**To:** Design
**From:** Engineering manager
**Subject:** Kick-off, KF40 centering ring with O-ring

Our vacuum customers open KF40 joints on forelines, gauges and valves every week. They lose time to leaks caused by uneven tightening and need a removable seal that can be used again. We will supply the seal; customers already have flanges and clamps.

**Must fit**
- Two equal KF40 flanges (ISO 2861). Each has a recess of 41.2 mm diameter, 2.5 mm deep, opening into a 40 mm pipe bore. A flat face, Ra 0.8 µm, runs from the recess to the 55 mm rim.
- The hinged clamp pulls the flanges together with up to 2 kN. When it is fully tightened, their faces must be 3.9 ±0.1 mm apart.
- Before closing, nothing may stand outside the 55 mm rims.

**Targets**
- Pipe axes within 0.5 mm of each other.
- At least 39 mm clear opening through the closed joint.
- Vacuum down to 1e-8 mbar inside, atmosphere outside. No overpressure duty.
- Helium leak below 1e-8 Pa·m³/s.
- Service from -20 °C, with bakes at 150 °C.
- Air, nitrogen, argon, helium and pump oil vapour inside; wiped with isopropanol.
- Fitters work by feel, so it must work either way up.
- Worn seals are changed by hand, without tools. Service stores hold 42 x 5 mm O-rings, which must fit as spares.

**Business**
- 20,000 a year.
- Factory cost up to $3 each, with tooling up to $5,000.

Materials, processes and suppliers are open.

---

## What the joint asks of the ring

The ring has three jobs: line up two pipes, seal on two flat faces, and hold those faces 3.9 mm apart. The last job decides most. Fitters tighten by hand, so the final squeeze of the rubber must not depend on how hard they turn the nut.

The worst axial load is 2 kN from the clamp plus the atmosphere on the evacuated area. Over a seal diameter of about 48 mm that adds 0.1 N/mm² x 1,810 mm² = 0.18 kN. I design the stop for 2.2 kN. The atmosphere also pushes the rubber inward, so the rubber needs backing on its inside.

## Why rubber alone will not do

The simplest answer is a loose O-ring between the flanges. For a 5.3 mm cord of 75 IRHD rubber (modulus about 9 MPa), the usual cord formula gives a force per length of E·d·(1.25x^1.5 + 50x^6), where x is the squeeze. At 2 kN over 150 mm of cord, x comes to about 32%. That leaves a gap of 3.6 mm, below the permitted 3.8 mm, and nothing centres the pipes.

Rubber bonded to a metal ring would centre and stop, but a worn seal could not be changed by hand for a stock O-ring. I choose a metal carrier inside a separate O-ring. The carrier backs the cord against the atmosphere and leaves its outside free to bulge.

## Lips that centre, a web that stops

The carrier is one ring, symmetric about its middle plane, so either way up is right. A thin sleeve, 8 mm high, forms a lip at each end. A web round its middle is 3.9 mm thick, and its flat sides are the metal stops.

The lips are 41 mm in diameter in 41.2 mm recesses. Each flange can move 0.1 mm off the carrier's axis, so the pipes can be 0.2 mm apart. Each lip is (8 - 3.9)/2 = 2.05 mm high in a 2.5 mm recess. The 0.45 mm left over makes sure that the flange lands on the web and not on the end of the lip.

The bore is 40 mm, like the pipe, which leaves a lip wall of 0.5 mm. A 1 mm wall would be stiffer, but its 39 mm bore would use up the whole allowance for the clear opening.

The web is 43.8 mm in diameter. The narrowest straight path for the load lies between the edge of the recess (radius 20.6 mm) and the root of the groove described below (radius 21.25 mm). Its area is 85 mm², so the stress is 2,200/85 = 26 MPa.

## A groove that holds the rubber and lets it go

On a plain web edge, only friction would keep the O-ring from sliding off. I cut a concave groove of 2.65 mm radius into the edge, with its root at 42.5 mm diameter. It is 0.65 mm deep and leaves a land of about 0.2 mm at each rim, so the rubber does not bear on a knife edge.

An O-ring of 42 mm bore is stretched 42.5/42, or 1.2%, and grips the root. To come off, it must pass the 43.8 mm rim, a stretch of 4.3% from free. That takes a pull of 0.043 x 9 N/mm² x 22 mm² = 9 N in the cord, which fingers can give. The 42 x 5 mm spare sits with the same stretch.

## Choosing the cord

Stretched into the groove, a 5 mm cord thins to 4.97 mm and is squeezed 22% at the stop. That is enough for a spare, but I want more reserve for worn flanges and for set in the rubber. A 5.33 mm cord thins to 5.30 mm, fits the groove radius and stands 0.7 mm above each stop face. Its squeeze is (5.30 - 3.9)/5.30 = 26%. Over the permitted gap of 3.8 to 4.0 mm this runs from 28% to 25%.

The fitted O-ring measures 42.5 + 2 x 5.30 = 53.1 mm outside. I draw it as moulded, 42 x 5.33 mm and 52.66 mm outside, so the drawing shows it overlapping the groove root by 0.25 mm a side. That overlap is the grip.

## Steel and rubber for vacuum

Nitrile rubber is cheaper, but repeated bakes at 150 °C would harden it. EPDM swells in pump oil, and silicone lets too much gas through. FKM of 75 IRHD suits the bake, the gases and isopropanol.

The carrier is stainless steel 304. Aluminium would carry 26 MPa and cut faster, but it has a third of the stiffness and dents more easily in repeated use against steel flanges. The steel needs no plating, which could flake into the vacuum.

## Turning the carrier from tube

The cost limit decides the stock. An 8 mm slice of solid 45 mm bar weighs about 100 g, for a part of 8 g. The same slice of 45 x 3 mm tube weighs about 25 g. The tube's 39 mm bore and 45 mm outside both leave metal to clean up.

All faces are turned in one chucking, so lips, stops and groove run true to each other and the thin ring is never gripped again. The groove is an open arc that a round insert can cut. The parted end neither seals nor seats. The lip ends have 0.1 mm edge breaks, and the foot of each lip has a 0.1 mm radius, equal to the radial gap when the flange is centred. Light tumbling, passivating and washing follow.

## Moulding the O-ring

Joining extruded cord needs no mould, but the joint would cross both sealing bands. I compression mould a closed ring instead. The plates part in its middle plane, so the seam runs round the inside and outside, away from the flange faces. The ring is cured at 175 °C, deflashed frozen, and post-cured for 16 h at 230 °C to lower outgassing.

A simple two-plate mould keeps tooling cheap. With one cavity and a five-minute cure, 20,000 rings take 1,670 press hours a year, so a second cavity is the first thing to add if demand grows.

Nothing is bought except tube and rubber compound. A stock 40.64 x 5.33 mm O-ring would also fit, but at 4.6% stretch. I keep it as a second spare.

## Putting it together

1. Inspect the washed carrier for burrs and the O-ring for flash.
2. Push the O-ring down a plastic cone, over one lip and rim, until it snaps into the groove.
3. Roll out any twist and check that it sits evenly.
4. Helium-test samples between flanges, and bag each ring.

## Check against the brief

- **Flange gap 3.9 ±0.1 mm:** web met at 3.9 mm; full closing to be tested. Squeezing the rubber to the stop takes about 9 N/mm x 150 mm = 1.35 kN, so a loosely tightened clamp stops short. An off-centre flange with a sharp recess edge could also ride on the 0.1 mm foot radius before it seats. If it sticks at the top of that radius on both sides, the gap is up to 4.1 mm, a miss, so the web faces need a shallow relief at the lip foot, which isn't in the model yet.
- **2 kN clamp load:** met, 26 MPa against a yield of about 205 MPa.
- **Inside the 55 mm rims before closing:** met, 53.1 mm.
- **Pipe axes within 0.5 mm:** met, 0.2 mm; 0.3 mm with lips turned 0.1 mm small.
- **Clear opening 39 mm:** met, 39.8 mm with the pipes fully offset; 39.7 mm with small lips.
- **1e-8 mbar and helium leak:** to be tested.
- **-20 °C and 150 °C bake:** the bake is within the usual range of FKM, and -20 °C is at its cold limit; leak at both ends to be tested.
- **Gases, oil vapour and isopropanol:** met by the choice of steel and FKM. Acetone must not be used.
- **Either way up:** met by symmetry.
- **Hand change and 42 x 5 mm spare:** the spare fits, with 1.2% stretch and 22% squeeze; hand force and leak to be tested.
- **Used again:** the ring comes out whole, but its sealing after weekly openings and bakes isn't shown. The set of the rubber, and from it the number of closings, must be measured before release.
- **20,000 a year:** one cavity needs 1,670 h of curing, before loading time; to be proved in production.
- **$3 each and $5,000 tooling:** not costed; turning, press time and the mould must be priced before release. Tube stock, one chucking and a two-plate mould are chosen to keep both low.

Three weak spots remain. The closed rubber bulges to about 55 mm, just reaching the flange rims, and a thick cord goes slightly beyond; clearance to the clamp must be tested. The thin carrier may bend under a pinch of roughly 40 N across its diameter, an estimate still to be tested. A hand can pinch that hard, so the lip wall must grow inward, as far as the 39 mm opening allows. Nothing backs the rubber outside, so the ring is not for overpressure.

design.py (build123d, millimetres) builds the pieces and their assembly, and ends with product, the parts list, where each made piece names the folder of its shop programs. Its other words: bodies: what moves as one, the first standing still; order: each copy with the way it comes from, and how far; part_of: the larger machine; yearly: how many are made in a year; spec: the ratings, loads, sizes and flows of such a product.

FILE: design.py
from build123d import *

# Carrier: lips and web mate with two KF40 flanges to ISO 2861 (recess 41.2 x 2.5 deep)
BORE_D = 40
LIP_D = 41
HEIGHT = 8
WEB_D = 43.8
WEB_T = 3.9  # metal stop between the flanges: squeezes the stretched cord by 26%
GROOVE_D = 42.5  # groove root: stretches the O-ring, or a 42 x 5 spare to ISO 2861, by 1.2%
GROOVE_R = 2.65  # fits the stretched cord
EDGE_BREAK = 0.1
CORNER_R = 0.1

# O-ring: compression moulded in FKM, 75 IRHD; its top and bottom seal on the two KF40 flange faces.
# It is drawn at its free size, 0.25 a side into the groove root, which it grips by its own tension.
O_RING_ID = 42  # free bore of the KF40 seal to ISO 2861
CORD_D = 5.33
O_RING_OD = O_RING_ID + 2 * CORD_D

MID_Z = HEIGHT / 2


def make_carrier():
    with BuildPart() as carrier:
        with BuildSketch(Plane.XZ) as section:
            # Sleeve, whose ends are the lips; the lower lip mirrors the upper
            with Locations((BORE_D / 2, 0)):
                Rectangle((LIP_D - BORE_D) / 2, HEIGHT, align=(Align.MIN, Align.CENTER))
            chamfer(section.vertices(), EDGE_BREAK)
            # Web with its two stop faces
            with Locations((LIP_D / 2, 0)):
                Rectangle((WEB_D - LIP_D) / 2, WEB_T, align=(Align.MIN, Align.CENTER))
            lip_corners = section.vertices().group_by(Axis.X)[-2]
            fillet(lip_corners.sort_by(Axis.Y)[1:3], CORNER_R)
            # Groove that cradles the cord, with a land at each rim
            with Locations((GROOVE_D / 2 + GROOVE_R, 0)):
                Circle(GROOVE_R, mode=Mode.SUBTRACT)
        revolve(axis=Axis.Z)
    return carrier.part


def make_o_ring():
    with BuildPart() as o_ring:
        Torus((O_RING_ID + CORD_D) / 2, CORD_D / 2)
    return o_ring.part


if __name__ == "__main__":
    assembly = Compound(children=[
        Location((0, 0, MID_Z)) * make_carrier(),  # Carrier-1
        Location((0, 0, MID_Z)) * make_o_ring(),  # O-ring-1
    ])

product = {
    "name": "KF40 centering ring with O-ring",
    "yearly": 20000,
    "part_of": "KF40 vacuum flange joint",
    "pieces": {
        "Carrier": {"folder": "carrier", "material": "stainless steel 304", "finish": "stainless steel"},
        "O-ring": {"folder": "o_ring", "material": "rubber FKM", "finish": "black rubber"},
    },
    "bodies": {"ring": ["Carrier-1", "O-ring-1"]},
    "order": [
        {"put": ["Carrier-1"]},
        {"put": ["O-ring-1"], "from": [0, 0, 1], "travel": HEIGHT},  # stretched over a cone, then held by its own tension
    ],
    "spec": {
        "size": [O_RING_OD, O_RING_OD, HEIGHT],
        "grams": 14,  # 8 of steel and 6 of FKM at 1.85 g/cm3
        "mates": [
            ["Carrier-1", "KF40 ring", [0, 0, MID_Z + WEB_T / 2], [0, 0, 1]],
            ["Carrier-1", "KF40 ring", [0, 0, MID_Z - WEB_T / 2], [0, 0, -1]],
        ],
        "flows": [{"of": "air", "in": [0, 0, 1], "out": [0, 0, HEIGHT - 1], "bore": BORE_D}],
        "vacuum": ["Carrier-1", "O-ring-1"],
        "wetted": ["Carrier-1", "O-ring-1"],
        "meets": ["air", "N2", "Ar", "He"],
        "mbar": 1e-8,
        "bar": 1,  # the atmosphere outside against vacuum inside; not for overpressure
        "bake_c": 150,
        "range_c": [-20, 150],
    },
}
